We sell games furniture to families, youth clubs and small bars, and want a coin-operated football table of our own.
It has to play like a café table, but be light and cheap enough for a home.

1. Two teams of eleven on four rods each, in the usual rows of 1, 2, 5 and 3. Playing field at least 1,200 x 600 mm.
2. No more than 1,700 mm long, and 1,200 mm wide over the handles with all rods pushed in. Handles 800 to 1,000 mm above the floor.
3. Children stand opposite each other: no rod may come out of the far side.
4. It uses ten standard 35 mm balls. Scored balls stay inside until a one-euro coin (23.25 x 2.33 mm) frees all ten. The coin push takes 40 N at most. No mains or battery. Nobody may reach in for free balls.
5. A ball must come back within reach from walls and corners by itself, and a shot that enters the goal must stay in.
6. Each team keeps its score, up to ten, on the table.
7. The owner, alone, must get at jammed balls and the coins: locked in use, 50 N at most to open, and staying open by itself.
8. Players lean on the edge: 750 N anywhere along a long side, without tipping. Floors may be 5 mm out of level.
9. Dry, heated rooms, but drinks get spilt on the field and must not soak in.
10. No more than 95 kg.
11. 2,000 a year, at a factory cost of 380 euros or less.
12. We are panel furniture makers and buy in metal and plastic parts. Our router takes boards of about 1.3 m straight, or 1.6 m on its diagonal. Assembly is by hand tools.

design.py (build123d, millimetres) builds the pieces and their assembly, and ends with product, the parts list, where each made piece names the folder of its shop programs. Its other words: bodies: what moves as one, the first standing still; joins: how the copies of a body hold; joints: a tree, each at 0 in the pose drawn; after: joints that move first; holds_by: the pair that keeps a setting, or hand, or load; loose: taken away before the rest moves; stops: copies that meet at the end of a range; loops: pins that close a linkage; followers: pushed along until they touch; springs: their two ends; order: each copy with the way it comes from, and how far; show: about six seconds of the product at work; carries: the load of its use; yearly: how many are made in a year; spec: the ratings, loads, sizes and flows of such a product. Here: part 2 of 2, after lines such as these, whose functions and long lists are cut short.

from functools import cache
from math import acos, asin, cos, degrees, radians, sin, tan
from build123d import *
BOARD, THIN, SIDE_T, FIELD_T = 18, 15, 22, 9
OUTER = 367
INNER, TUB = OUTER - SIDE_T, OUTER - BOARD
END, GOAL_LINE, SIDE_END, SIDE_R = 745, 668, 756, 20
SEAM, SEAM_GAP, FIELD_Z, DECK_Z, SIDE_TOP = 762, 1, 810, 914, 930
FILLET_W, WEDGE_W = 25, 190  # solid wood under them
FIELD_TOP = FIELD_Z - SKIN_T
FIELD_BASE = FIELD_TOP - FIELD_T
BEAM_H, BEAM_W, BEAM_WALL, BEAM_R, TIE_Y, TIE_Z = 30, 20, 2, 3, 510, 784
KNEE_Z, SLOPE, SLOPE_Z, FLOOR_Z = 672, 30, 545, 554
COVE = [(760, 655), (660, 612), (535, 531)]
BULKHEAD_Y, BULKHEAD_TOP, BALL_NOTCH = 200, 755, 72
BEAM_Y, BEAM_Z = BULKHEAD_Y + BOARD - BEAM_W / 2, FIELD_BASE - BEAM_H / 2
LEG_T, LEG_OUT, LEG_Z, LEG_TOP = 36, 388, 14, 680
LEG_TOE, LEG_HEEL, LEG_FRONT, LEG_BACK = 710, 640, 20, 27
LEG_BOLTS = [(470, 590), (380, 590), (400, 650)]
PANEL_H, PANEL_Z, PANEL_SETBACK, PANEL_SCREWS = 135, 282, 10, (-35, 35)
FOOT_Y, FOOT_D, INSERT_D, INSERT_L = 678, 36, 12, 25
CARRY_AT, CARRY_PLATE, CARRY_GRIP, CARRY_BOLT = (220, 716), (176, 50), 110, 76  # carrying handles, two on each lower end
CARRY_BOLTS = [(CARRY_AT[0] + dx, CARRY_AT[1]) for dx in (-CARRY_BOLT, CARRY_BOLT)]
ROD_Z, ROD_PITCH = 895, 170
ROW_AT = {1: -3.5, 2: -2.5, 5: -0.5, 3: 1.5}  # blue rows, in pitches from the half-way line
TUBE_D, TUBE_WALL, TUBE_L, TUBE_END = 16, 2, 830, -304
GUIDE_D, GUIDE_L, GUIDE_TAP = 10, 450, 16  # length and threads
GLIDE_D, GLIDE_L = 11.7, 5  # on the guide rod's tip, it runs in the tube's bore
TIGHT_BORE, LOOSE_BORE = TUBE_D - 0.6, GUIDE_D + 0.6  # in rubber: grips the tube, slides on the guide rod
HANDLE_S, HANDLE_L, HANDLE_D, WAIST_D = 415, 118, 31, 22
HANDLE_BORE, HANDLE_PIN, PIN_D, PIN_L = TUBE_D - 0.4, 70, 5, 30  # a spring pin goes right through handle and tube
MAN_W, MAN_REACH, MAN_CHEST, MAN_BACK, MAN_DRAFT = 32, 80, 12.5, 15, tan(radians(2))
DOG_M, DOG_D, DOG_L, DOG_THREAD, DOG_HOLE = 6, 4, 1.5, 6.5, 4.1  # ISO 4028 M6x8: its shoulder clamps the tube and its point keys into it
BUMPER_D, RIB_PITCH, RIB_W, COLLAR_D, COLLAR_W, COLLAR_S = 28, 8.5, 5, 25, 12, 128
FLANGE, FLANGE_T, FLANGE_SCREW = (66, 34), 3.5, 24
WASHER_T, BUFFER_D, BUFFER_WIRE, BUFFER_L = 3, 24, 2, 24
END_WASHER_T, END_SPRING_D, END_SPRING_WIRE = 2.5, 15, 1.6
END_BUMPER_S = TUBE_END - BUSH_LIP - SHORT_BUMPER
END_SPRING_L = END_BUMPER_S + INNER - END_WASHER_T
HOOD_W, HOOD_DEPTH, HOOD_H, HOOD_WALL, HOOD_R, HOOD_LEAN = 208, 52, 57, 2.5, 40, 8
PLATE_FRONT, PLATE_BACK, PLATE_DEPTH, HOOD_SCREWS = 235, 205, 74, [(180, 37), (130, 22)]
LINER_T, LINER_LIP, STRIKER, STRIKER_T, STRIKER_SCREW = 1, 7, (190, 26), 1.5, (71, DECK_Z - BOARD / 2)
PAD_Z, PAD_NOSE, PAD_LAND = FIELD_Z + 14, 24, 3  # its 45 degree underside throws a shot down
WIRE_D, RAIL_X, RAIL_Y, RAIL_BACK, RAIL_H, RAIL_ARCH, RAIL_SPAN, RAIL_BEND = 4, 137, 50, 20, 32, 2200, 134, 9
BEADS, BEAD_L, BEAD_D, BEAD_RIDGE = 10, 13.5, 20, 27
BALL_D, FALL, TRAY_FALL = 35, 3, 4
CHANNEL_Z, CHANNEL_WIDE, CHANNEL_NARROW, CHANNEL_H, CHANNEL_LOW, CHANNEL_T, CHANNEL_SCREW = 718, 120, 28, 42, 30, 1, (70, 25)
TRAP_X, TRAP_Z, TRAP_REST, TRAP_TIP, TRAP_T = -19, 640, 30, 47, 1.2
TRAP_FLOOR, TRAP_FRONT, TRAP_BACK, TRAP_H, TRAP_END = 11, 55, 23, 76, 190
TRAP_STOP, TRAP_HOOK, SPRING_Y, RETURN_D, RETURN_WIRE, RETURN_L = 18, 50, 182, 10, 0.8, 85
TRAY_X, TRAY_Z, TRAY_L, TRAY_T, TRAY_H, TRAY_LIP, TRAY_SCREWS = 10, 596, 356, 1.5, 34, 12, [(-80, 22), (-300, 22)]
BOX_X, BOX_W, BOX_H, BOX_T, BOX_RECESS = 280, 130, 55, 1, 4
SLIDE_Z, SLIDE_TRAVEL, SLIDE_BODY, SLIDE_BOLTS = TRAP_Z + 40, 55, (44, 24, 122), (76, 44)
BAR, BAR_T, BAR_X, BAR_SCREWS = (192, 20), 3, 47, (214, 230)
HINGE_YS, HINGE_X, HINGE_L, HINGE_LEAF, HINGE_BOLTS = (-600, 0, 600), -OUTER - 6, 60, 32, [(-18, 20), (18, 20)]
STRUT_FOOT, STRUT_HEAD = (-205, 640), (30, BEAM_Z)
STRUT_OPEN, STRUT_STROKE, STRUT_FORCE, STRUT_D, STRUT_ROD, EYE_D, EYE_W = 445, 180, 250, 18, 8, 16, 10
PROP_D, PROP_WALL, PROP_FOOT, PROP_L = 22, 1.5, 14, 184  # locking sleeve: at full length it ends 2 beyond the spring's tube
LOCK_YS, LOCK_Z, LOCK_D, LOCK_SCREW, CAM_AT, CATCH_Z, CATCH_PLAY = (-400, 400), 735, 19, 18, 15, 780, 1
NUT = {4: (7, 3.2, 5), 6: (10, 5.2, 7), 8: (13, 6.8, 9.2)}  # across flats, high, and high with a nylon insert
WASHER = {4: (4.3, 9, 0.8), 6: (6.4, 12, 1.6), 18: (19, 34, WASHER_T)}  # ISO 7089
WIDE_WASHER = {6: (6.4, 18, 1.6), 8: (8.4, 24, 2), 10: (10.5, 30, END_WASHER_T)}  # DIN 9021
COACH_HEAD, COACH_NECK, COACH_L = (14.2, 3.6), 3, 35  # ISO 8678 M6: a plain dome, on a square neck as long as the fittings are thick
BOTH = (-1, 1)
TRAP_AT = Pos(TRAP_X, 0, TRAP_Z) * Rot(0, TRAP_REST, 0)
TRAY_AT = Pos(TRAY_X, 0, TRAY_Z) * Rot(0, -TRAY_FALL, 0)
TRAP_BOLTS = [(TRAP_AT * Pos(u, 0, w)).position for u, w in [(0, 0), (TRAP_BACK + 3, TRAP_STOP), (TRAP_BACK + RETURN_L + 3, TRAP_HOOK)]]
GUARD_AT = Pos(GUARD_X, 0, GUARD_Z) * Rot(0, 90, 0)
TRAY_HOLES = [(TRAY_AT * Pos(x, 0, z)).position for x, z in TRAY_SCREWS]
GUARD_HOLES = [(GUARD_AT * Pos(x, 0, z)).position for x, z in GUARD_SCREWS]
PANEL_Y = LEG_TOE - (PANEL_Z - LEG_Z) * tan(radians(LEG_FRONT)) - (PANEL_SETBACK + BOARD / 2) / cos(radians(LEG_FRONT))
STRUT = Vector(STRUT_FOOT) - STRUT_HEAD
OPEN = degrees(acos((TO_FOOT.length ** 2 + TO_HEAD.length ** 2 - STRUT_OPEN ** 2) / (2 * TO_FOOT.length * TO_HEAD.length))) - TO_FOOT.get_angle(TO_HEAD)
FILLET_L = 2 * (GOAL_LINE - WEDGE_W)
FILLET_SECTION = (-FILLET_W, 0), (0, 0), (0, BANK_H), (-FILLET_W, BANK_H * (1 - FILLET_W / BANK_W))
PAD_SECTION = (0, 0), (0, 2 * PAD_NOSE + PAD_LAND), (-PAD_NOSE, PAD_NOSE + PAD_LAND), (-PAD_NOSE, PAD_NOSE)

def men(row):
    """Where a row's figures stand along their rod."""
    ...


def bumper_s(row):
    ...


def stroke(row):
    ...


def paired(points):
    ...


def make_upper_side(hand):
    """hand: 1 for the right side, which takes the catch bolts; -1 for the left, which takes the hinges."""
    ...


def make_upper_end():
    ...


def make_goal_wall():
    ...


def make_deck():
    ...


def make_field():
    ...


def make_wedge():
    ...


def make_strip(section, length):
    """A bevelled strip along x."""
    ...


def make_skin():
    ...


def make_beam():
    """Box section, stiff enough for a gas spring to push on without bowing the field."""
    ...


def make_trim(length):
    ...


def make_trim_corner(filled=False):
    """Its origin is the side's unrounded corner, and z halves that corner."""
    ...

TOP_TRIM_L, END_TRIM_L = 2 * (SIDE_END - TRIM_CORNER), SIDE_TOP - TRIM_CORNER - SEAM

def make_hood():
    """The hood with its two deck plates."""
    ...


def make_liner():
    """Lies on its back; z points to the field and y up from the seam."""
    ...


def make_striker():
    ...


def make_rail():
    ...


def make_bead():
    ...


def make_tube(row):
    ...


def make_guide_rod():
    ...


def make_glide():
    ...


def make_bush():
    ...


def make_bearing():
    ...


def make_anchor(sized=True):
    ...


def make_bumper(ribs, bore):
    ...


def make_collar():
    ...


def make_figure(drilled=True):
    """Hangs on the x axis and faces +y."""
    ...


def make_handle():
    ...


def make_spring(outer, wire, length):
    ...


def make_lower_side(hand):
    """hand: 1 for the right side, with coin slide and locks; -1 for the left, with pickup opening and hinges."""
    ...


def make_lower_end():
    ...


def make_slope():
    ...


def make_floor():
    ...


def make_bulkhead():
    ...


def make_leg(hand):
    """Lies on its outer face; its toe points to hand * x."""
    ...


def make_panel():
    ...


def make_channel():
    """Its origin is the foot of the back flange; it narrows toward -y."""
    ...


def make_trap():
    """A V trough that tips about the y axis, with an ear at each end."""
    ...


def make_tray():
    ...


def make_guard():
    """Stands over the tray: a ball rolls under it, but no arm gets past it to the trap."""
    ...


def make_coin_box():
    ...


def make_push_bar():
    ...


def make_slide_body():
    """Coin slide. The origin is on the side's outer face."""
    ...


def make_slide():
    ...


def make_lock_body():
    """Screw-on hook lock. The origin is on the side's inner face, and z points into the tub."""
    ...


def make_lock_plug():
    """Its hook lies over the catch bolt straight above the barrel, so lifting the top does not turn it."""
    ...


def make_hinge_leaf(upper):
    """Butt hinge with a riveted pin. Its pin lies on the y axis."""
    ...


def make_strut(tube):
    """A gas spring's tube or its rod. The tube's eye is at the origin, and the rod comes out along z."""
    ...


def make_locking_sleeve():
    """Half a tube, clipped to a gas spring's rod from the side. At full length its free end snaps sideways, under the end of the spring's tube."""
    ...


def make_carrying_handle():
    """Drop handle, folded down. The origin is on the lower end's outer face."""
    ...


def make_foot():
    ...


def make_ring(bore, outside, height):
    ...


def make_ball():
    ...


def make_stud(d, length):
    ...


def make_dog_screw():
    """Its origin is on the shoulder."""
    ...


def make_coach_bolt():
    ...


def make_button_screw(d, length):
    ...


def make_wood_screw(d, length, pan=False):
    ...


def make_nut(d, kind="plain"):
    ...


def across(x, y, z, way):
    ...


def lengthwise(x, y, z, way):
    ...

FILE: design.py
ENDS = [Rot(0, 0, 180), Rot(0, 0, 0)]  # near, far
RODS = [(row, Rot(0, 0, turn) * Pos(0, at * ROD_PITCH, ROD_Z)) for turn in (0, 180) for row, at in ROW_AT.items()]  # blue, then red


def on_rod(rod, s, way=1):
    return rod * Pos(s, 0, 0) * Rot(0, 90 * way, 0)


MEN = [rod * Pos(s, 0, 0) for row, rod in RODS for s in men(row)]

MOUNTS = [on_rod(rod, way * OUTER, way) for way in (1, -1) for _, rod in RODS]  # bearings, then anchors
GOALS = [end * Pos(0, GOAL_LINE, DECK_Z) for end in ENDS]
RAIL_FEET = [goal * Pos(way * RAIL_X, RAIL_Y, 0) for goal in GOALS for way in BOTH]
ARCH = Pos(0, RAIL_Y + RAIL_BACK, RAIL_H - RAIL_ARCH)
BEAD_STEP = degrees((BEAD_L + 0.1) / (RAIL_ARCH - BEAD_D / 2))
BEAD_TRAVEL = degrees((RAIL_SPAN - BEADS * BEAD_L / 2) / RAIL_ARCH)
BEADS_AT = [ARCH * Rot(0, (k - (BEADS - 1) / 2) * BEAD_STEP, 0) * Pos(0, 0, RAIL_ARCH) * Rot(0, 90, 0) for k in range(BEADS)]
PANELS = [end * Pos(0, PANEL_Y, PANEL_Z) * Rot(LEG_FRONT, 0, 0) for end in ENDS]
FEET = [end * Pos(way * (LEG_OUT - LEG_T / 2), FOOT_Y, 0) for end in ENDS for way in BOTH]
LEG_HOLES = [across(way * TUB, y, z, way) for way in BOTH for y, z in paired(LEG_BOLTS)]
TIES = [across(way * OUTER, y, TIE_Z, way) for way in BOTH for y in (-TIE_Y, TIE_Y)]
PINS = [lengthwise(p.X, way * BULKHEAD_Y, p.Z, -way) for way in BOTH for p in TRAP_BOLTS]  # pivot, stop and spring anchor at each end
STRUT_PINS = [(lengthwise(x, way * (BULKHEAD_Y + BOARD), z, way), t) for (x, z), t in [(STRUT_FOOT, BOARD), (STRUT_HEAD, BEAM_W)] for way in BOTH]
EYE_AT = WIDE_WASHER[8][2] + NUT[8][2] + 0.2
STRUTS = [Plane((STRUT_HEAD[0], way * (BULKHEAD_Y + BOARD + EYE_AT + EYE_W / 2), STRUT_HEAD[1]), x_dir=(STRUT.Y, 0, -STRUT.X), z_dir=(STRUT.X, 0, STRUT.Y)).location
          for way in BOTH]
COACH = [*[(across(-OUTER, y + dy, SEAM + way * dz, 1), t) for way, t in [(-1, BOARD), (1, SIDE_T)] for y in HINGE_YS for dy, dz in HINGE_BOLTS],
         *[(across(OUTER, 0, SLIDE_Z, -1) * at, BOARD) for at in GridLocations(*SLIDE_BOLTS, 2, 2)],
         *[(lengthwise(x, way * END, z, -way), BOARD) for way in BOTH for x, z in paired(CARRY_BOLTS)]]  # lower leaves, upper leaves, coin slide, carrying handles
LOCKS = [across(TUB, y, LOCK_Z, -1) for y in LOCK_YS]
CATCHES = [across(INNER, y, CATCH_Z, -1) for y in LOCK_YS]
RETURNS = [TRAP_AT * Pos(TRAP_BACK, way * SPRING_Y, TRAP_HOOK) * Rot(0, 90, 0) for way in BOTH]
KICK_OFF = (men(2)[1] + 6, ROW_AT[2] * ROD_PITCH + 38, FIELD_Z + BALL_D / 2)
BALLS = [Pos(KICK_OFF), *[TRAP_AT * Pos(TRAP_BACK - TRAP_T - BALL_D / 2, k * (BALL_D + 1), TRAP_FLOOR + TRAP_T + BALL_D / 2) for k in range(-4, 5)]]

if __name__ == "__main__":
    assembly = Compound(children=[
        across(-OUTER, 0, COVE[2][1], 1) * make_lower_side(-1),  # Left lower side-1
        across(OUTER, 0, COVE[2][1], -1) * make_lower_side(1),  # Right lower side-1
        Pos(0, 0, FLOOR_Z - THIN) * make_floor(),  # Floor-1
        *[end * Pos(0, END, KNEE_Z) * make_slope() for end in ENDS],  # Sloping end
        *[end * Pos(0, END, KNEE_Z) * make_lower_end() for end in ENDS],  # Lower end
        *[lengthwise(0, y, FLOOR_Z, -1) * make_bulkhead() for y in (-BULKHEAD_Y, BULKHEAD_Y + BOARD)],  # Bulkhead
        *[end * across(-LEG_OUT, 0, LEG_Z, 1) * make_leg(1) for end in ENDS],  # Right leg
        *[end * across(LEG_OUT, 0, LEG_Z, -1) * make_leg(-1) for end in ENDS],  # Left leg
        *[at * make_panel() for at in PANELS],  # Cross panel
        *[at * Pos(way * LEG_OUT, 0, v) * Rot(0, 90 * way, 0) * make_wood_screw(5, 70) for at in PANELS for way in BOTH for v in PANEL_SCREWS],  # Panel screw
        *[at * Pos(0, 0, LEG_Z) * make_ring(8, INSERT_D, INSERT_L) for at in FEET],  # Foot insert
        *[at * make_foot() for at in FEET],  # Foot
        *[at * Pos(0, 0, LEG_OUT - TUB + WIDE_WASHER[8][2]) * make_button_screw(8, 55) for at in LEG_HOLES],  # Leg bolt
        *[at * Pos(0, 0, z) * make_ring(*WIDE_WASHER[8]) for z in (LEG_OUT - TUB, -WIDE_WASHER[8][2]) for at in LEG_HOLES],  # Leg washer
        *[at * Pos(0, 0, -WIDE_WASHER[8][2]) * Rot(180, 0, 0) * make_nut(8, "nylon") for at in LEG_HOLES],  # Leg nut
        *[end * lengthwise(x, END, z, 1) * make_carrying_handle() for end in ENDS for x, z in paired([CARRY_AT])],  # Carrying handle
        TRAY_AT * make_tray(),  # Pickup tray-1
        *[lengthwise(p.X, way * (BULKHEAD_Y - TRAY_T), p.Z, -way) * make_wood_screw(4.2, 16, True) for way in BOTH for p in TRAY_HOLES],  # Tray screw
        GUARD_AT * make_guard(),  # Hand guard-1
        *[lengthwise(p.X, way * (BULKHEAD_Y - TRAY_T), p.Z, -way) * make_wood_screw(4.2, 16, True) for way in BOTH for p in GUARD_HOLES],  # Guard screw
        TRAP_AT * make_trap(),  # Ball trap-1
        *[at * Pos(0, 0, -BOARD - WASHER[6][2]) * Rot(180, 0, 0) * make_button_screw(6, 50) for at in PINS],  # Pin bolt
        *[at * Pos(0, 0, z) * make_ring(*WASHER[6]) for z in (-BOARD - WASHER[6][2], 0) for at in PINS],  # Pin washer
        *[at * Pos(0, 0, WASHER[6][2]) * make_nut(6, "nylon") for at in PINS],  # Pin nut
        *[at * make_spring(RETURN_D, RETURN_WIRE, RETURN_L) for at in RETURNS],  # Return spring
        *[at * Pos(0, 0, BULKHEAD_Y - SPRING_Y + RETURN_D / 2) * make_nut(6, "nylon") for at in PINS[2:6:3]],  # Spring nut
        *[end * Pos(0, END - BOARD, CHANNEL_Z) * Rot(FALL, 0, 0) * make_channel() for end in ENDS],  # Return channel
        *[end * lengthwise(x, END - BOARD - CHANNEL_T, CHANNEL_Z + z, -1) * make_wood_screw(4.2, 16, True) for end in ENDS for x, z in paired([CHANNEL_SCREW])],  # Channel screw
        Pos(BOX_X, 0, FLOOR_Z - BOX_RECESS) * make_coin_box(),  # Coin box-1
        Pos(OUTER, 0, SLIDE_Z) * make_slide_body(),  # Coin slide body-1
        Pos(OUTER, 0, SLIDE_Z) * make_slide(),  # Coin slide-1
        Pos(BAR_X, 0, SLIDE_Z + 3) * make_push_bar(),  # Push bar-1
        *[Pos(x, 0, SLIDE_Z + 3 + BAR_T) * make_button_screw(4, 8) for x in BAR_SCREWS],  # Bar screw
        *[at * make_lock_body() for at in LOCKS],  # Lock body
        *[at * make_lock_plug() for at in LOCKS],  # Lock plug
        *[at * Pos(way * LOCK_SCREW, 0, 2) * make_wood_screw(4, 16) for at in LOCKS for way in BOTH],  # Lock screw
        *[at * make_strut(True) for at in STRUTS],  # Gas spring tube
        *[at * make_strut(False) for at in STRUTS],  # Gas spring rod
        STRUTS[0] * Pos(0, 0, STRUT.length - PROP_FOOT) * make_locking_sleeve(),  # Locking sleeve-1
        *[at * Pos(0, 0, -t - WIDE_WASHER[8][2]) * Rot(180, 0, 0) * make_button_screw(8, 55) for at, t in STRUT_PINS],  # Strut bolt
        *[at * Pos(0, 0, -behind * (t + WIDE_WASHER[8][2])) * make_ring(*WIDE_WASHER[8]) for behind in (1, 0) for at, t in STRUT_PINS],  # Strut washer
        *[at * Pos(0, 0, z) * make_nut(8, "nylon") for z in (WIDE_WASHER[8][2], EYE_AT + EYE_W + 0.2) for at, _ in STRUT_PINS],  # Strut nut
        *[Pos(HINGE_X, y, SEAM) * make_hinge_leaf(False) for y in HINGE_YS],  # Lower hinge leaf
        *[Pos(HINGE_X, y, SEAM) * make_hinge_leaf(True) for y in HINGE_YS],  # Upper hinge leaf
        *[at * Pos(0, 0, -COACH_NECK) * Rot(180, 0, 0) * make_coach_bolt() for at, _ in COACH],  # Coach bolt
        *[at * Pos(0, 0, t) * make_ring(*WIDE_WASHER[6]) for at, t in COACH],  # Coach washer
        *[at * Pos(0, 0, t + WIDE_WASHER[6][2]) * make_nut(6, "nylon") for at, t in COACH],  # Coach nut
        across(-OUTER, 0, SEAM, 1) * make_upper_side(-1),  # Left upper side-1
        across(OUTER, 0, SEAM, -1) * make_upper_side(1),  # Right upper side-1
        Pos(0, 0, FIELD_BASE) * Rot(0, 0, 90) * make_field(),  # Playfield-1
        Pos(0, 0, FIELD_TOP) * make_skin(),  # Field skin-1
        *[Rot(0, 0, 90 * way) * Pos(0, INNER, FIELD_TOP) * make_strip(FILLET_SECTION, FILLET_L) for way in BOTH],  # Side fillet

        *[Rot(0, 0, 90 * k) * Pos(x - WEDGE_W, y - WEDGE_W, FIELD_TOP) * make_wedge() for k, (x, y) in enumerate(2 * [(INNER, GOAL_LINE), (GOAL_LINE, INNER)])],  # Corner wedge
        *[Pos(0, way * BEAM_Y, BEAM_Z) * make_beam() for way in BOTH],  # Field beam
        *[end * lengthwise(0, GOAL_LINE + THIN, SEAM, -1) * make_goal_wall() for end in ENDS],  # Goal wall
        *[end * lengthwise(0, END, SEAM, -1) * make_upper_end() for end in ENDS],  # Upper end
        *[at * Pos(0, 0, -BOARD) * make_deck() for at in GOALS],  # Deck
        *[at * Pos(0, 0, 10) * make_stud(8, 2 * OUTER + 20) for at in TIES[2:]],  # Tie rod
        *[at * make_ring(*WIDE_WASHER[8]) for at in TIES],  # Tie washer
        *[at * Pos(0, 0, WIDE_WASHER[8][2]) * make_nut(8, "dome") for at in TIES],  # Tie nut
        *[at * Pos(0, 0, -SIDE_T - WASHER[6][2]) * Rot(180, 0, 0) * make_button_screw(6, 40) for at in CATCHES],  # Catch bolt
        *[at * Pos(0, 0, z) * make_ring(*WASHER[6]) for z in (-SIDE_T - WASHER[6][2], 0) for at in CATCHES],  # Catch washer
        *[at * Pos(0, 0, WASHER[6][2]) * make_nut(6, "nylon") for at in CATCHES],  # Catch nut
        *[end * lengthwise(0, END - BOARD, SEAM, -1) * make_liner() for end in ENDS],  # Goal liner
        *[end * lengthwise(0, END - BOARD - LINER_T, DECK_Z, -1) * make_striker() for end in ENDS],  # Striker plate
        *[end * lengthwise(x, END - BOARD - LINER_T - STRIKER_T, z, -1) * make_wood_screw(4.2, 16, True) for end in ENDS for x, z in paired([STRIKER_SCREW])],  # Striker screw
        *[end * Pos(0, END - BOARD - LINER_T, PAD_Z) * make_strip(PAD_SECTION, STRIKER[0]) for end in ENDS],  # Goal pad
        *[at * make_hood() for at in GOALS],  # Goal hood
        *[at * Pos(x, y, HOOD_WALL) * make_wood_screw(4, 16) for at in GOALS for x, y in paired(HOOD_SCREWS)],  # Hood screw
        *[at * Pos(0, RAIL_Y, 0) * make_rail() for at in GOALS],  # Score rail
        *[at * Rot(180, 0, 0) * make_nut(4) for at in RAIL_FEET],  # Rail nut
        *[at * Pos(0, 0, -BOARD - WASHER[4][2]) * Rot(180, 0, 0) * make_nut(4, "nylon") for at in RAIL_FEET],  # Rail lock nut
        *[at * Pos(0, 0, -BOARD - WASHER[4][2]) * make_ring(*WASHER[4]) for at in RAIL_FEET],  # Rail washer

        *[GOALS[0] * at * make_bead() for at in BEADS_AT],  # Blue bead
        *[GOALS[1] * at * make_bead() for at in BEADS_AT],  # Red bead
        *[lengthwise(way * (INNER + SIDE_T / 2), 0, SIDE_TOP, 1) * make_trim(TOP_TRIM_L) for way in BOTH],  # Top trim
        *[end * Pos(way * (INNER + SIDE_T / 2), SIDE_END, SEAM + END_TRIM_L / 2) * make_trim(END_TRIM_L) for end in ENDS for way in BOTH],  # End trim
        *[end * Pos(way * (INNER + SIDE_T / 2), SIDE_END, SIDE_TOP) * Rot(-45, 0, 0) * make_trim_corner() for end in ENDS for way in BOTH],  # Trim corner
        *[at * make_bearing() for at in MOUNTS[:8]],  # Rod bearing
        *[at * make_anchor() for at in MOUNTS[8:]],  # Guide anchor
        *[at * Pos(0, way * FLANGE_SCREW, FLANGE_T) * make_wood_screw(4, 20) for at in MOUNTS for way in BOTH],  # Mount screw
        *[on_rod(rod, -OUTER) * make_guide_rod() for _, rod in RODS],  # Guide rod
        *[at * Pos(0, 0, FLANGE_T) * make_ring(*WIDE_WASHER[6]) for at in MOUNTS[8:]],  # Guide washer
        *[at * Pos(0, 0, FLANGE_T + WIDE_WASHER[6][2]) * make_button_screw(6, 16) for at in MOUNTS[8:]],  # Guide screw
        *[on_rod(rod, GUIDE_L + GLIDE_L / 2 - OUTER) * make_glide() for _, rod in RODS],  # Guide glide
        *[on_rod(rod, GUIDE_L + GLIDE_L - OUTER) * make_button_screw(6, 16) for _, rod in RODS],  # Glide screw
        *[on_rod(rod, INNER, -1) * make_ring(*WASHER[18]) for _, rod in RODS],  # Buffer washer
        *[on_rod(rod, INNER - WASHER_T, -1) * make_spring(BUFFER_D, BUFFER_WIRE, BUFFER_L) for _, rod in RODS],  # Buffer spring
        *[on_rod(rod, -INNER) * make_ring(*WIDE_WASHER[10]) for _, rod in RODS],  # End washer
        *[on_rod(rod, END_WASHER_T - INNER) * make_spring(END_SPRING_D, END_SPRING_WIRE, END_SPRING_L) for _, rod in RODS],  # End spring
        *[on_rod(rod, END_BUMPER_S) * make_bumper(2, LOOSE_BORE) for _, rod in RODS],  # End bumper
        *[on_rod(rod, TUBE_END) * make_tube(1) for row, rod in RODS if row == 1],  # Keeper tube
        *[on_rod(rod, TUBE_END) * make_tube(2) for row, rod in RODS if row == 2],  # Defence tube
        *[on_rod(rod, TUBE_END) * make_tube(5) for row, rod in RODS if row == 5],  # Midfield tube
        *[on_rod(rod, TUBE_END) * make_tube(3) for row, rod in RODS if row == 3],  # Attack tube
        *[on_rod(rod, TUBE_END) * make_bush() for _, rod in RODS],  # Guide bush
        *[on_rod(rod, bumper_s(row)) * make_bumper(3, TIGHT_BORE) for row, rod in RODS if row > 1],  # Long bumper
        *[on_rod(rod, bumper_s(row)) * make_bumper(2, TIGHT_BORE) for row, rod in RODS if row == 1],  # Keeper bumper
        *[on_rod(rod, COLLAR_S) * make_collar() for row, rod in RODS if row == 1],  # Keeper collar
        *[rod * Pos(COLLAR_S + COLLAR_W / 2, 0, -TUBE_D / 2) * Rot(180, 0, 0) * make_dog_screw() for row, rod in RODS if row == 1],  # Collar screw
        *[at * make_figure() for at in MEN[:11]],  # Blue figure
        *[at * make_figure() for at in MEN[11:]],  # Red figure
        *[at * lengthwise(0, -TUBE_D / 2, 0, -1) * make_dog_screw() for at in MEN],  # Figure screw
        *[on_rod(rod, HANDLE_S) * make_handle() for _, rod in RODS],  # Handle
        *[rod * Pos(HANDLE_S + HANDLE_PIN, 0, -PIN_L / 2) * make_ring(PIN_D - 2, PIN_D, PIN_L) for _, rod in RODS],  # Handle pin
        *[at * make_ball() for at in BALLS],  # Ball
    ])


# ---------------------------------------------------------------- the product

def of(piece, *numbers):
    return [f"{piece}-{n}" for n in numbers]


def run(piece, last, first=1):
    return of(piece, *range(first, last + 1))


def put(copies, way, travel):
    return {"put": copies, "from": way, "travel": travel}


def led(copies, *path):
    return {"put": copies, "path": path}


def made(folder, material, finish):
    return {"folder": folder, "material": material, "finish": finish}


def thread(d, pitch, start, end, male=False):
    return {"male": male, "d": d, "pitch": pitch, "from": start, "to": end}


UP, DOWN = [0, 0, 1], [0, 0, -1]
RED, BLUE, BLACK = "#c4162c", "#1a4f9c", "#26262b"
COIN_SLIDE = f"push-in coin slide for one euro, {SLIDE_TRAVEL} stroke, with pawls and return spring"
GAS_SPRING = f"gas spring {STRUT_ROD}/{STRUT_D} with eyes, {STRUT_FORCE} N, {STRUT_STROKE} stroke, {STRUT_OPEN} extended"
TUBE_NAME = {1: "Keeper", 2: "Defence", 5: "Midfield", 3: "Attack"}
FIGURES = run("Blue figure", 11) + run("Red figure", 11)
bodies, joints, stops, joins, rod_order = {}, [], [], [], []

for n, (row, rod) in enumerate(RODS, 1):
    team, hand = (1, 1) if n <= 4 else (2, -1)
    name, tube = f"{'blue' if team == 1 else 'red'} {TUBE_NAME[row].lower()}", f"{TUBE_NAME[row]} tube-{team}"
    first = sum(r for r, _ in RODS[:n - 1])
    figures, screws = FIGURES[first:first + row], run("Figure screw", first + row, first + 1)
    bumper = f"Keeper bumper-{team}" if row == 1 else f"Long bumper-{n - team}"
    collar = [f"Keeper collar-{team}", f"Collar screw-{team}"] if row == 1 else []
    bodies[name] = [tube, bumper, *collar, *figures, *screws, f"Guide bush-{n}", f"Handle-{n}", f"Handle pin-{n}"]
    joints.append({"name": name, "type": "turn-slide", "on": "top", "moves": name, "at": rod.position, "axis": [hand, 0, 0],
                   "range": [0, stroke(row)], "holds_by": "hand"})  # the buffers give about 12 more at each end
    stops += [{"joint": f"{name}.slide", "at": 0, "between": [f"Guide bush-{n}", f"End bumper-{n}"]},
              {"joint": f"{name}.slide", "at": stroke(row), "between": [bumper, f"Buffer spring-{n}"]}]
    joins += [[f"Guide bush-{n}", tube, "snap"], [bumper, tube, "press"], [f"Handle-{n}", tube, "press"], [f"Handle pin-{n}", tube, "press"],
              [f"Guide anchor-{n}", f"{'Left' if team == 1 else 'Right'} upper side-1", "press"]]
    out, back, tip = [hand, 0, 0], [-hand, 0, 0], GUIDE_L - OUTER + MAN_W
    threaded = [*zip(figures, men(row)), *[(c, COLLAR_S) for c in collar[:1]], (bumper, bumper_s(row))]
    rod_order += [
        put([f"Rod bearing-{n}"], out, 60), put(of("Mount screw", 2 * n - 1, 2 * n), out, 40),
        put([f"Guide anchor-{n}"], back, 60), put(of("Mount screw", 2 * n + 15, 2 * n + 16), back, 40),
        {"group": f"guide {n}", "steps": [
            {"put": [f"Guide rod-{n}"]}, put([f"Guide glide-{n}"], out, 20), put([f"Glide screw-{n}"], out, 30),
            *[put([f"{piece}-{n}"], back, 100) for piece in ("Guide bush", "End bumper", "End spring", "End washer")]]},
        led([f"@guide {n}"], [hand * 30, 0, 0], [0, 0, 150]), put([f"Guide washer-{n}"], back, 20), put([f"Guide screw-{n}"], back, 40),
        # these are threaded on the tube one by one as it comes in through its bearing
        *[led([copy], [hand * max(tip - s, 10), 0, 0], [0, 0, 200]) for copy, s in threaded],
        *[led([f"{piece}-{n}"], [-hand * 20, 0, 0], [0, 0, 150]) for piece in ("Buffer washer", "Buffer spring")],
        put([tube], out, TUBE_L),
        led(screws, [0, -hand * 20, 0], [0, 0, 150]), *[led([c], [0, 0, -15], [0, hand * 40, 0], [0, 0, 150]) for c in collar[1:]],
        put([f"Handle-{n}"], out, HANDLE_L + 10), put([f"Handle pin-{n}"], UP, 40)]

stand_order, goal_order = [], []
for n, (way, colour) in enumerate([(-1, "Blue"), (1, "Red")], 1):
    beads, pair = run(f"{colour} bead", BEADS), (2 * n - 1, 2 * n)
    for bead in beads:
        bodies[bead.lower()] = [bead]
        joints.append({"name": bead.lower(), "type": "hinge", "on": "top", "moves": bead.lower(), "at": (GOALS[n - 1] * ARCH).position,
                       "axis": [0, way, 0], "range": [-BEAD_TRAVEL, BEAD_TRAVEL], "slack": True})  # pushing its neighbours ahead of it
    stand_order += [
        {"group": f"stand {n}", "steps": [
            {"put": [f"Cross panel-{n}"]}, put([f"Right leg-{n}"], [-way, 0, 0], 30), put([f"Left leg-{n}"], [way, 0, 0], 30),
            put(of("Panel screw", 4 * n - 3, 4 * n - 2), [-way, 0, 0], 80), put(of("Panel screw", 4 * n - 1, 4 * n), [way, 0, 0], 80),
            put(of("Foot insert", *pair), DOWN, 40), put(of("Foot", *pair), DOWN, 40)]},
        put([f"@stand {n}"], DOWN, 200)]
    goal_order += [
        {"group": f"scorer {n}", "steps": [
            {"put": [f"Score rail-{n}"]}, *[{"put": [bead], "along": f"Score rail-{n}"} for bead in beads],
            led([f"Goal hood-{n}"], [0, 0, -100]), put(of("Rail nut", *pair), DOWN, 40), put([f"Deck-{n}"], DOWN, 40),
            put(of("Rail washer", *pair), DOWN, 20), put(of("Rail lock nut", *pair), DOWN, 20),
            put(run("Hood screw", 4 * n, 4 * n - 3), UP, 70)]},
        put([f"Goal wall-{n}"], [0, way, 0], 30), put([f"Goal liner-{n}"], UP, 170), put([f"Upper end-{n}"], [0, way, 0], 30),
        put([f"Striker plate-{n}"], UP, 60), put(of("Striker screw", *pair), [0, -way, 0], 80),
        put([f"Goal pad-{n}"], [0, -way, 0], 80), put([f"@scorer {n}"], UP, 60)]
    joins += [[f"{board}-{n}", f"{side} upper side-1", "glue"] for board in ("Upper end", "Goal wall", "Deck", "Field beam") for side in ("Left", "Right")]
    joins += [[f"{board}-{n}", f"{side} lower side-1", "glue"] for board in ("Lower end", "Sloping end", "Bulkhead") for side in ("Left", "Right")]
    joins += [[f"Deck-{n}", f"Upper end-{n}", "glue"], [f"Deck-{n}", f"Goal wall-{n}", "glue"], [f"Lower end-{n}", f"Sloping end-{n}", "glue"],
              [f"Goal pad-{n}", f"Goal liner-{n}", "glue"], [f"Bulkhead-{n}", "Floor-1", "glue"], ["Floor-1", f"{('Left', 'Right')[n - 1]} lower side-1", "glue"]]
    strut, piston, along = f"gas spring {n}", f"piston {n}", [STRUT.X, 0, STRUT.Y]
    bodies.update({strut: [f"Gas spring tube-{n}"], piston: [f"Gas spring rod-{n}"]})
    joints += [{"name": strut, "type": "hinge", "on": "top", "moves": strut, "at": STRUTS[n - 1].position, "axis": [0, 1, 0]},
               {"name": piston, "type": "slide", "on": strut, "moves": piston, "at": STRUTS[n - 1].position, "axis": along, "range": [0, STRUT_OPEN - STRUT.length]}]
    stops.append({"joint": piston, "at": STRUT_OPEN - STRUT.length, "between": bodies[strut] + bodies[piston]})
    bodies[f"lock {n}"] = [f"Lock plug-{n}"]
    joints.append({"name": f"lock {n}", "type": "hinge", "on": "tub", "moves": f"lock {n}", "at": LOCKS[n - 1].position, "axis": [-1, 0, 0],
                   "range": [0, 90], "holds_by": [f"Lock body-{n}", f"Lock plug-{n}"]})
bodies["piston 1"].append("Locking sleeve-1")
joins.append(["Locking sleeve-1", "Gas spring rod-1", "press"])
for side, top, ends in [("Left", 1, (2, 3)), ("Right", 2, (1, 4))]:
    joins += [[trim, f"{side} upper side-1", "glue"] for trim in of("Top trim", top) + of("End trim", *ends) + of("Trim corner", *ends)]
joins += [[packing, other, "glue"] for packing in run("Side fillet", 2) + run("Corner wedge", 4) for other in ("Playfield-1", "Field skin-1")]
joins += [["Field skin-1", "Playfield-1", "glue"], ["Coin box-1", "Floor-1", "rests"], *[[ball, "Ball trap-1", "rests"] for ball in run("Ball", 10, 2)]]


def bolted(kind, numbers, washers, way):
    """Bolts that stand in a bulkhead or beam; their heads are on the side way, and a nut's washer is counted washers after its head's."""
    behind, front = [0, way, 0], [0, -way, 0]
    return [put(of(f"{kind} washer", *numbers), behind, 20), put(of(f"{kind} bolt", *numbers), behind, 60),
            put(of(f"{kind} washer", *[k + washers for k in numbers]), front, 40), put(of(f"{kind} nut", *numbers), front, 40)]


TOP = [copy for piece, count in {
    "Left upper side": 1, "Right upper side": 1, "Playfield": 1, "Field skin": 1, "Side fillet": 2, "Corner wedge": 4, "Field beam": 2,
    "Goal wall": 2, "Upper end": 2, "Deck": 2, "Tie rod": 2, "Tie washer": 4, "Tie nut": 4, "Catch bolt": 2, "Catch washer": 4, "Catch nut": 2,
    "Goal liner": 2, "Goal pad": 2, "Striker plate": 2, "Striker screw": 4, "Goal hood": 2, "Hood screw": 8,
    "Score rail": 2, "Rail nut": 4, "Rail lock nut": 4, "Rail washer": 4, "Top trim": 2, "End trim": 4, "Trim corner": 4, "Upper hinge leaf": 3,
}.items() for copy in run(piece, count)] + [copy for piece in ("bolt", "washer", "nut") for copy in run(f"Coach {piece}", 12, 7)] + [
    *of("Strut bolt", 3, 4), *of("Strut washer", 3, 4, 7, 8), *of("Strut nut", 3, 4)]


def raised(step, *fitted):
    """A step for which the top, with what has been fitted to it, is held open."""
    return step | {"aside": {copy: [0, 0, 400] for copy in [*TOP, *run("Blue bead", BEADS), *run("Red bead", BEADS), *fitted]}}


product = {
    "name": "Coin-operated football table",
    "yearly": 2000,
    "pieces": {
        **{name: made(name.lower().replace(" ", "_"), material, finish) for material, finish, names in [
            ("MDF", "cherry", ["Left lower side", "Right lower side", "Sloping end", "Lower end", "Left upper side",
                               "Right upper side", "Goal wall", "Upper end", "Deck"]),  # wood-grain foil on faces and edges
            ("MDF", f"{BLACK} paint", ["Floor", "Bulkhead"]),  # lacquered once the tub is glued up
            ("MDF", "MDF", ["Playfield", "Side fillet", "Corner wedge"]),
            ("PVC", "#4fa39a plastic", ["Field skin"]),
            ("MDF", f"{BLACK} paint", ["Right leg", "Left leg", "Cross panel"]),
            ("aluminium 5052-H32", "black paint", ["Pickup tray", "Hand guard"]),
            ("galvanised steel DX51D", "zinc steel", ["Ball trap", "Return channel", "Coin box", "Striker plate"]),
            ("mild steel S235", "zinc steel", ["Push bar", "Field beam"]),
            ("foam", "black rubber", ["Goal pad"]),  # slow-recovery polyurethane
            ("steel DC01", "black paint", ["Goal liner"]),
            ("aluminium A380", "chrome", ["Goal hood"]),
            ("structural steel S355", "chrome", ["Keeper tube", "Defence tube", "Midfield tube", "Attack tube"]),
            ("steel C45", "chrome", ["Guide rod"]),
            ("free-cutting steel 11SMnPb30", "chrome", ["Keeper collar"]),
            ("stainless steel 304", "stainless steel", ["Score rail", "Buffer spring", "End spring", "Return spring"]),  # hard-drawn wire
            ("PVC", f"{RED} plastic", ["Top trim", "End trim", "Trim corner"]),
            ("acetal (POM)", "black plastic", ["Rod bearing", "Guide anchor", "Guide bush", "Guide glide"]),
            ("rubber NR", "black rubber", ["End bumper", "Long bumper", "Keeper bumper"]),
            ("TPU", f"{BLACK} plastic", ["Handle"])] for name in names},
        "Blue figure": made("figure", "aluminium A356", f"{BLUE} paint"),
        "Red figure": made("figure", "aluminium A356", f"{RED} paint"),
        "Blue bead": made("bead", "ABS", "#1565c0 plastic"),
        "Red bead": made("bead", "ABS", f"{RED} plastic"),
        **{name: {"bought": size} for size, names in {
            "WOOD 4x16": ["Lock screw", "Hood screw"], "WOOD 4x20": ["Mount screw"], "WOOD 5x70": ["Panel screw"],
            "TAPPING 4.2x16": ["Tray screw", "Guard screw", "Channel screw", "Striker screw"],
            "ISO7380 M4x8": ["Bar screw"], "ISO7380 M6x16": ["Guide screw", "Glide screw"],  # each with a locking patch
            "ISO7380 M6x40": ["Catch bolt"], "ISO7380 M6x50": ["Pin bolt"], "ISO7380 M8x55": ["Leg bolt", "Strut bolt"], f"ROD M8x{2 * OUTER + 20}": ["Tie rod"],
            "ISO4032 M4": ["Rail nut"], "ISO10511 M4": ["Rail lock nut"], "ISO7040 M6": ["Pin nut", "Coach nut", "Spring nut", "Catch nut"],
            "ISO7040 M8": ["Leg nut", "Strut nut"], "DIN1587 M8": ["Tie nut"], "ISO7089 M4": ["Rail washer"], "ISO7089 M6": ["Pin washer", "Catch washer"],
        }.items() for name in names},
        **{name: {"bought": unit, "material": material, "finish": finish} for unit, material, finish, names in [
            (COIN_SLIDE, "zinc", "chrome", ["Coin slide body"]),
            ("screw-on hook lock, 19 barrel, quarter turn, 45 hook", "zinc", "chrome", ["Lock body", "Lock plug"]),
            (GAS_SPRING, "mild steel S235", "black paint", ["Gas spring tube"]), (GAS_SPRING, "steel C45", "chrome", ["Gas spring rod"]),
            (f"slotted spring pin ISO 8752 {PIN_D} x {PIN_L}", "spring steel", "blackened steel", ["Handle pin"]),
            ("butt hinge 60 x 64 x 3, riveted pin, square holes", "mild steel S235", "zinc steel", ["Lower hinge leaf", "Upper hinge leaf"]),
            (f"clip-on locking sleeve for gas spring {STRUT_ROD}/{STRUT_D}, 500 N", "mild steel S235", "black paint", ["Locking sleeve"]),
            ("surface-mounted drop handle 176 x 50, square holes, 500 N", "mild steel S235", "black paint", ["Carrying handle"]),
            ("wide washer DIN 9021, 6.4 x 18 x 1.6", "mild steel S235", "zinc steel", ["Guide washer", "Coach washer"]),
            ("wide washer DIN 9021, 8.4 x 24 x 2", "mild steel S235", "zinc steel", ["Leg washer", "Tie washer", "Strut washer"]),
            ("washer ISO 7089, 19 x 34 x 3", "mild steel S235", "zinc steel", ["Buffer washer"]),
            ("wide washer DIN 9021, 10.5 x 30 x 2.5", "mild steel S235", "blackened steel", ["End washer"])] for name in names},
        "Coin slide": {"bought": COIN_SLIDE, "material": "zinc", "finish": "chrome",
                       "threads": [thread(4, 0.7, [x - OUTER, 0, 3], [x - OUTER, 0, -3]) for x in BAR_SCREWS]},
        **{name: {"bought": "dog-point set screw ISO 4028 M6x8, with locking patch", "material": "alloy steel 42CrMo4", "finish": "blackened steel",
                  "threads": [thread(DOG_M, 1, [0, 0, 0], [0, 0, DOG_THREAD], True)]} for name in ("Figure screw", "Collar screw")},
        "Coach bolt": {"bought": f"cup head square neck bolt ISO 8678 M6x{COACH_L}", "material": "bolt steel 23MnB4", "finish": "zinc steel",
                       "threads": [thread(6, 1, [0, 0, 18 - COACH_L], [0, 0, -COACH_L], True)]},
        "Foot": {"bought": "levelling foot 36, M8 stud", "material": "PA6", "finish": "black plastic", "grams": 25,
                 "threads": [thread(8, 1.25, [0, 0, LEG_Z - 3], [0, 0, LEG_Z + INSERT_L + 3], True)]},

        "Foot insert": {"bought": "screw-in wood insert M8 x 25", "material": "mild steel S235", "finish": "zinc steel",
                        "threads": [thread(8, 1.25, [0, 0, 0], [0, 0, INSERT_L]), thread(INSERT_D, -3, [0, 0, 0], [0, 0, INSERT_L], True)]},
        "Ball": {"bought": f"table football ball {BALL_D}", "material": "PP", "finish": "white plastic", "grams": 17},
    },
    "bodies": {
        "tub": [],
        "top": TOP + of("Strut nut", 7, 8) + run("Mount screw", 32) + [copy for piece in [
            "Rod bearing", "Guide anchor", "Guide rod", "Guide washer", "Guide screw", "Guide glide", "Glide screw",
            "Buffer washer", "Buffer spring", "End washer", "End spring", "End bumper",  # these slide freely on their rods
        ] for copy in run(piece, 8)],
        "trap": ["Ball trap-1", *run("Ball", 10, 2)],  # the balls roll out onto the tray when it tips
        "coin slide": ["Coin slide-1", "Push bar-1", *run("Bar screw", 2)],
        "ball": ["Ball-1"], **bodies},
    "joins": joins,
    "joints": [
        # the two gas springs carry nearly all of the top's weight: it rests shut, lifts with about 25 N, and stays open by itself
        {"name": "top", "type": "hinge", "on": "tub", "moves": "top", "at": [HINGE_X, 0, SEAM], "axis": [0, -1, 0], "range": [0, OPEN],
         "after": {"lock 1": 90, "lock 2": 90}, "holds_by": ["Gas spring tube-1", "Gas spring rod-1"]},
        {"name": "coin slide", "type": "slide", "on": "tub", "moves": "coin slide", "at": [OUTER, 0, SLIDE_Z], "axis": [-1, 0, 0], "range": [0, SLIDE_TRAVEL],
         "holds_by": "hand"},  # its own spring brings it back when the hand lets go
        # the end of the slide's stroke, not a stop of its own, ends the trap's tipping
        {"name": "trap", "type": "hinge", "on": "tub", "moves": "trap", "at": TRAP_AT.position, "axis": [0, -1, 0], "range": [0, TRAP_TIP + 1]},
        # the ball rolls freely, and the pad behind the goal line throws it down into the channel
        {"name": "ball", "type": "slide", "on": "top", "moves": "ball", "at": KICK_OFF, "axis": [0, 1, 0], "range": [0, GOAL_LINE - KICK_OFF[1]], "loose": True},
        *joints],
    "stops": [
        {"joint": "top", "at": 0, "between": ["Right upper side-1", "Right lower side-1"]},
        {"joint": "top", "at": OPEN, "between": ["Gas spring tube-1", "Gas spring rod-1"]},
        {"joint": "trap", "at": 0, "between": ["Ball trap-1", "Pin bolt-2"]},
        *[{"joint": "coin slide", "at": at, "between": ["Coin slide-1", "Coin slide body-1"]} for at in (0, SLIDE_TRAVEL)],
        *stops],
    "loops": [{"between": [f"piston {n}", "tub"], "at": (at * Pos(0, 0, STRUT.length)).position, "axis": [0, 1, 0]} for n, at in enumerate(STRUTS, 1)],
    "followers": [{"joint": "trap", "between": ["Ball trap-1", "Push bar-1"], "toward": -1}],
    "springs": [{"copy": f"Return spring-{n}", "from": ["trap", at.position], "to": ["tub", (at * Pos(0, 0, RETURN_L)).position]} for n, at in enumerate(RETURNS, 1)],
    "order": [
        {"put": ["Left lower side-1"]},
        *[put([copy], [1, 0, 0], 2 * OUTER) for copy in ["Floor-1", *run("Sloping end", 2), *run("Lower end", 2), *run("Bulkhead", 2)]],
        put(["Right lower side-1"], [1, 0, 0], 30),
        *stand_order,
        *[step for way, a, b in [(-1, 1, 6), (1, 7, 12)] for step in [
            put(run("Leg washer", b, a), [way, 0, 0], 20), put(run("Leg bolt", b, a), [way, 0, 0], 70),
            led(run("Leg washer", b + 12, a + 12), [-way * 30, 0, 0], [0, 0, 250]), led(run("Leg nut", b, a), [-way * 30, 0, 0], [0, 0, 250])]],
        *[step for way, a, b in [(-1, 1, 17), (1, 3, 21)] for step in [
            put(of("Carrying handle", a, a + 1), [0, way, 0], 30), put(run("Coach bolt", b + 3, b), [0, way, 0], 50),
            *[put(run(piece, b + 3, b), [0, -way, 0], 30) for piece in ("Coach washer", "Coach nut")]]],
        put(["Pickup tray-1"], UP, 200), put(of("Tray screw", 1, 2), [0, 1, 0], 30), put(of("Tray screw", 3, 4), [0, -1, 0], 30),
        put(["Hand guard-1"], UP, 150), put(of("Guard screw", 1, 2), [0, 1, 0], 30), put(of("Guard screw", 3, 4), [0, -1, 0], 30),
        *bolted("Pin", (2, 3), 6, -1), *bolted("Pin", (5, 6), 6, 1), *bolted("Strut", (1,), 4, 1), *bolted("Strut", (2,), 4, -1),
        put(of("Pin washer", 7, 10), UP, 120), put(of("Pin nut", 1, 4), UP, 120), put(["Ball trap-1"], UP, 150),
        *[step for n, way in [(1, -1), (4, 1)] for step in [put([f"Pin washer-{n}"], [0, way, 0], 20), put([f"Pin bolt-{n}"], [0, way, 0], 60)]],

        put(run("Return spring", 2), [0.5, 0, 0.866], 150), put(["Spring nut-1"], [0, 1, 0], 20), put(["Spring nut-2"], [0, -1, 0], 20),
        put(run("Return channel", 2), UP, 120), put(of("Channel screw", 1, 2), [0, 1, 0], 30), put(of("Channel screw", 3, 4), [0, -1, 0], 30),
        put(["Coin box-1"], UP, 250), put(["Coin slide body-1", "Coin slide-1"], [1, 0, 0], 180), put(run("Coach bolt", 16, 13), [1, 0, 0], 40),
        *[put(run(piece, 16, 13), [-1, 0, 0], 30) for piece in ("Coach washer", "Coach nut")],
        put(["Push bar-1"], UP, 80), put(run("Bar screw", 2), UP, 80),
        led(run("Ball", 10, 2), [-30, 0, 60], [0, 0, 100]),
        {"group": "top", "steps": [
            {"put": ["Playfield-1"]}, put(run("Corner wedge", 4), UP, 30), put(run("Side fillet", 2), UP, 30), put(["Field skin-1"], UP, 30), *goal_order,
            put(run("Field beam", 2), DOWN, 50), *bolted("Strut", (3,), 4, 1), *bolted("Strut", (4,), 4, -1),
            put(["Left upper side-1"], [-1, 0, 0], 30), put(["Right upper side-1"], [1, 0, 0], 30), put(run("Tie rod", 2), [1, 0, 0], 800),
            *[put(of(piece, a, a + 1), [way, 0, 0], 30) for way, a in [(-1, 1), (1, 3)] for piece in ("Tie washer", "Tie nut")],
            put(of("Catch washer", 1, 2), [1, 0, 0], 20), put(run("Catch bolt", 2), [1, 0, 0], 50),
            *[led(copies, [-30, 0, 0], [0, 0, -60]) for copies in (of("Catch washer", 3, 4), run("Catch nut", 2))],
            *[put([f"Lower hinge leaf-{n}", f"Upper hinge leaf-{n}"], [-1, 0, 0], 30) for n in (1, 2, 3)], put(run("Coach bolt", 12, 7), [-1, 0, 0], 40),
            *[led(run(piece, 12, 7), [30, 0, 0], [0, 0, -60]) for piece in ("Coach washer", "Coach nut")], put(run("Top trim", 2), UP, 30),
            *[step for way, a in [(-1, 1), (1, 3)] for step in [put(of("End trim", a, a + 1), [0, way, 0], 30), put(of("Trim corner", a, a + 1), [0, way, 1], 50)]]]},
        put(["@top"], UP, 100), put(run("Coach bolt", 6), [-1, 0, 0], 40),
        *[raised(step) for step in [
            *[put(run(piece, 6), [1, 0, 0], 30) for piece in ("Coach washer", "Coach nut")],
            *[put([f"Lock body-{n}", f"Lock plug-{n}"], [-1, 0, 0], 40) for n in (1, 2)], put(run("Lock screw", 4), [-1, 0, 0], 30),
            *[put([f"Gas spring tube-{n}", f"Gas spring rod-{n}"], [0, way, 0], 30) for n, way in enumerate(BOTH, 1)],
            put(["Locking sleeve-1"], [0, -1, 0], 30),
            put(of("Strut nut", 5, 7), [0, -1, 0], 30)]],
        raised(put(of("Strut nut", 6, 8), [0, 1, 0], 30), "Strut nut-7"),
        *rod_order, put(["Ball-1"], UP, 200)],
    "show": [
        {"move": {"blue defence.turn": -40, "blue keeper.slide": 90, "blue attack.slide": 160, "blue attack.turn": 360, "red attack.slide": 60,
                  "red defence.slide": 200}, "seconds": 1.2},
        {"move": {"blue defence.turn": 5}, "seconds": 0.2},
        {"move": {"blue defence.turn": 50, "ball": GOAL_LINE - KICK_OFF[1]}, "seconds": 0.8, "steady": True},
        {"move": {"blue defence.turn": 0, "blue keeper.slide": 0, "blue attack.slide": 0, "blue bead-10": BEAD_TRAVEL, "lock 1": 90, "lock 2": 90}, "seconds": 1},
        {"move": {"top": OPEN}, "seconds": 1.2},
        {"move": {"coin slide": SLIDE_TRAVEL}, "seconds": 0.8},
        {"move": {"coin slide": 0}, "seconds": 0.8}],
    "carries": [{"on": run("Top trim", 2), "newtons": 750}],
    "spec": {"size": [None, 1530, 960], "grams": 84000, "work": [{"drive": "coin slide", "by": "hand", "out": "trap", "travel": TRAP_TIP}]},
}
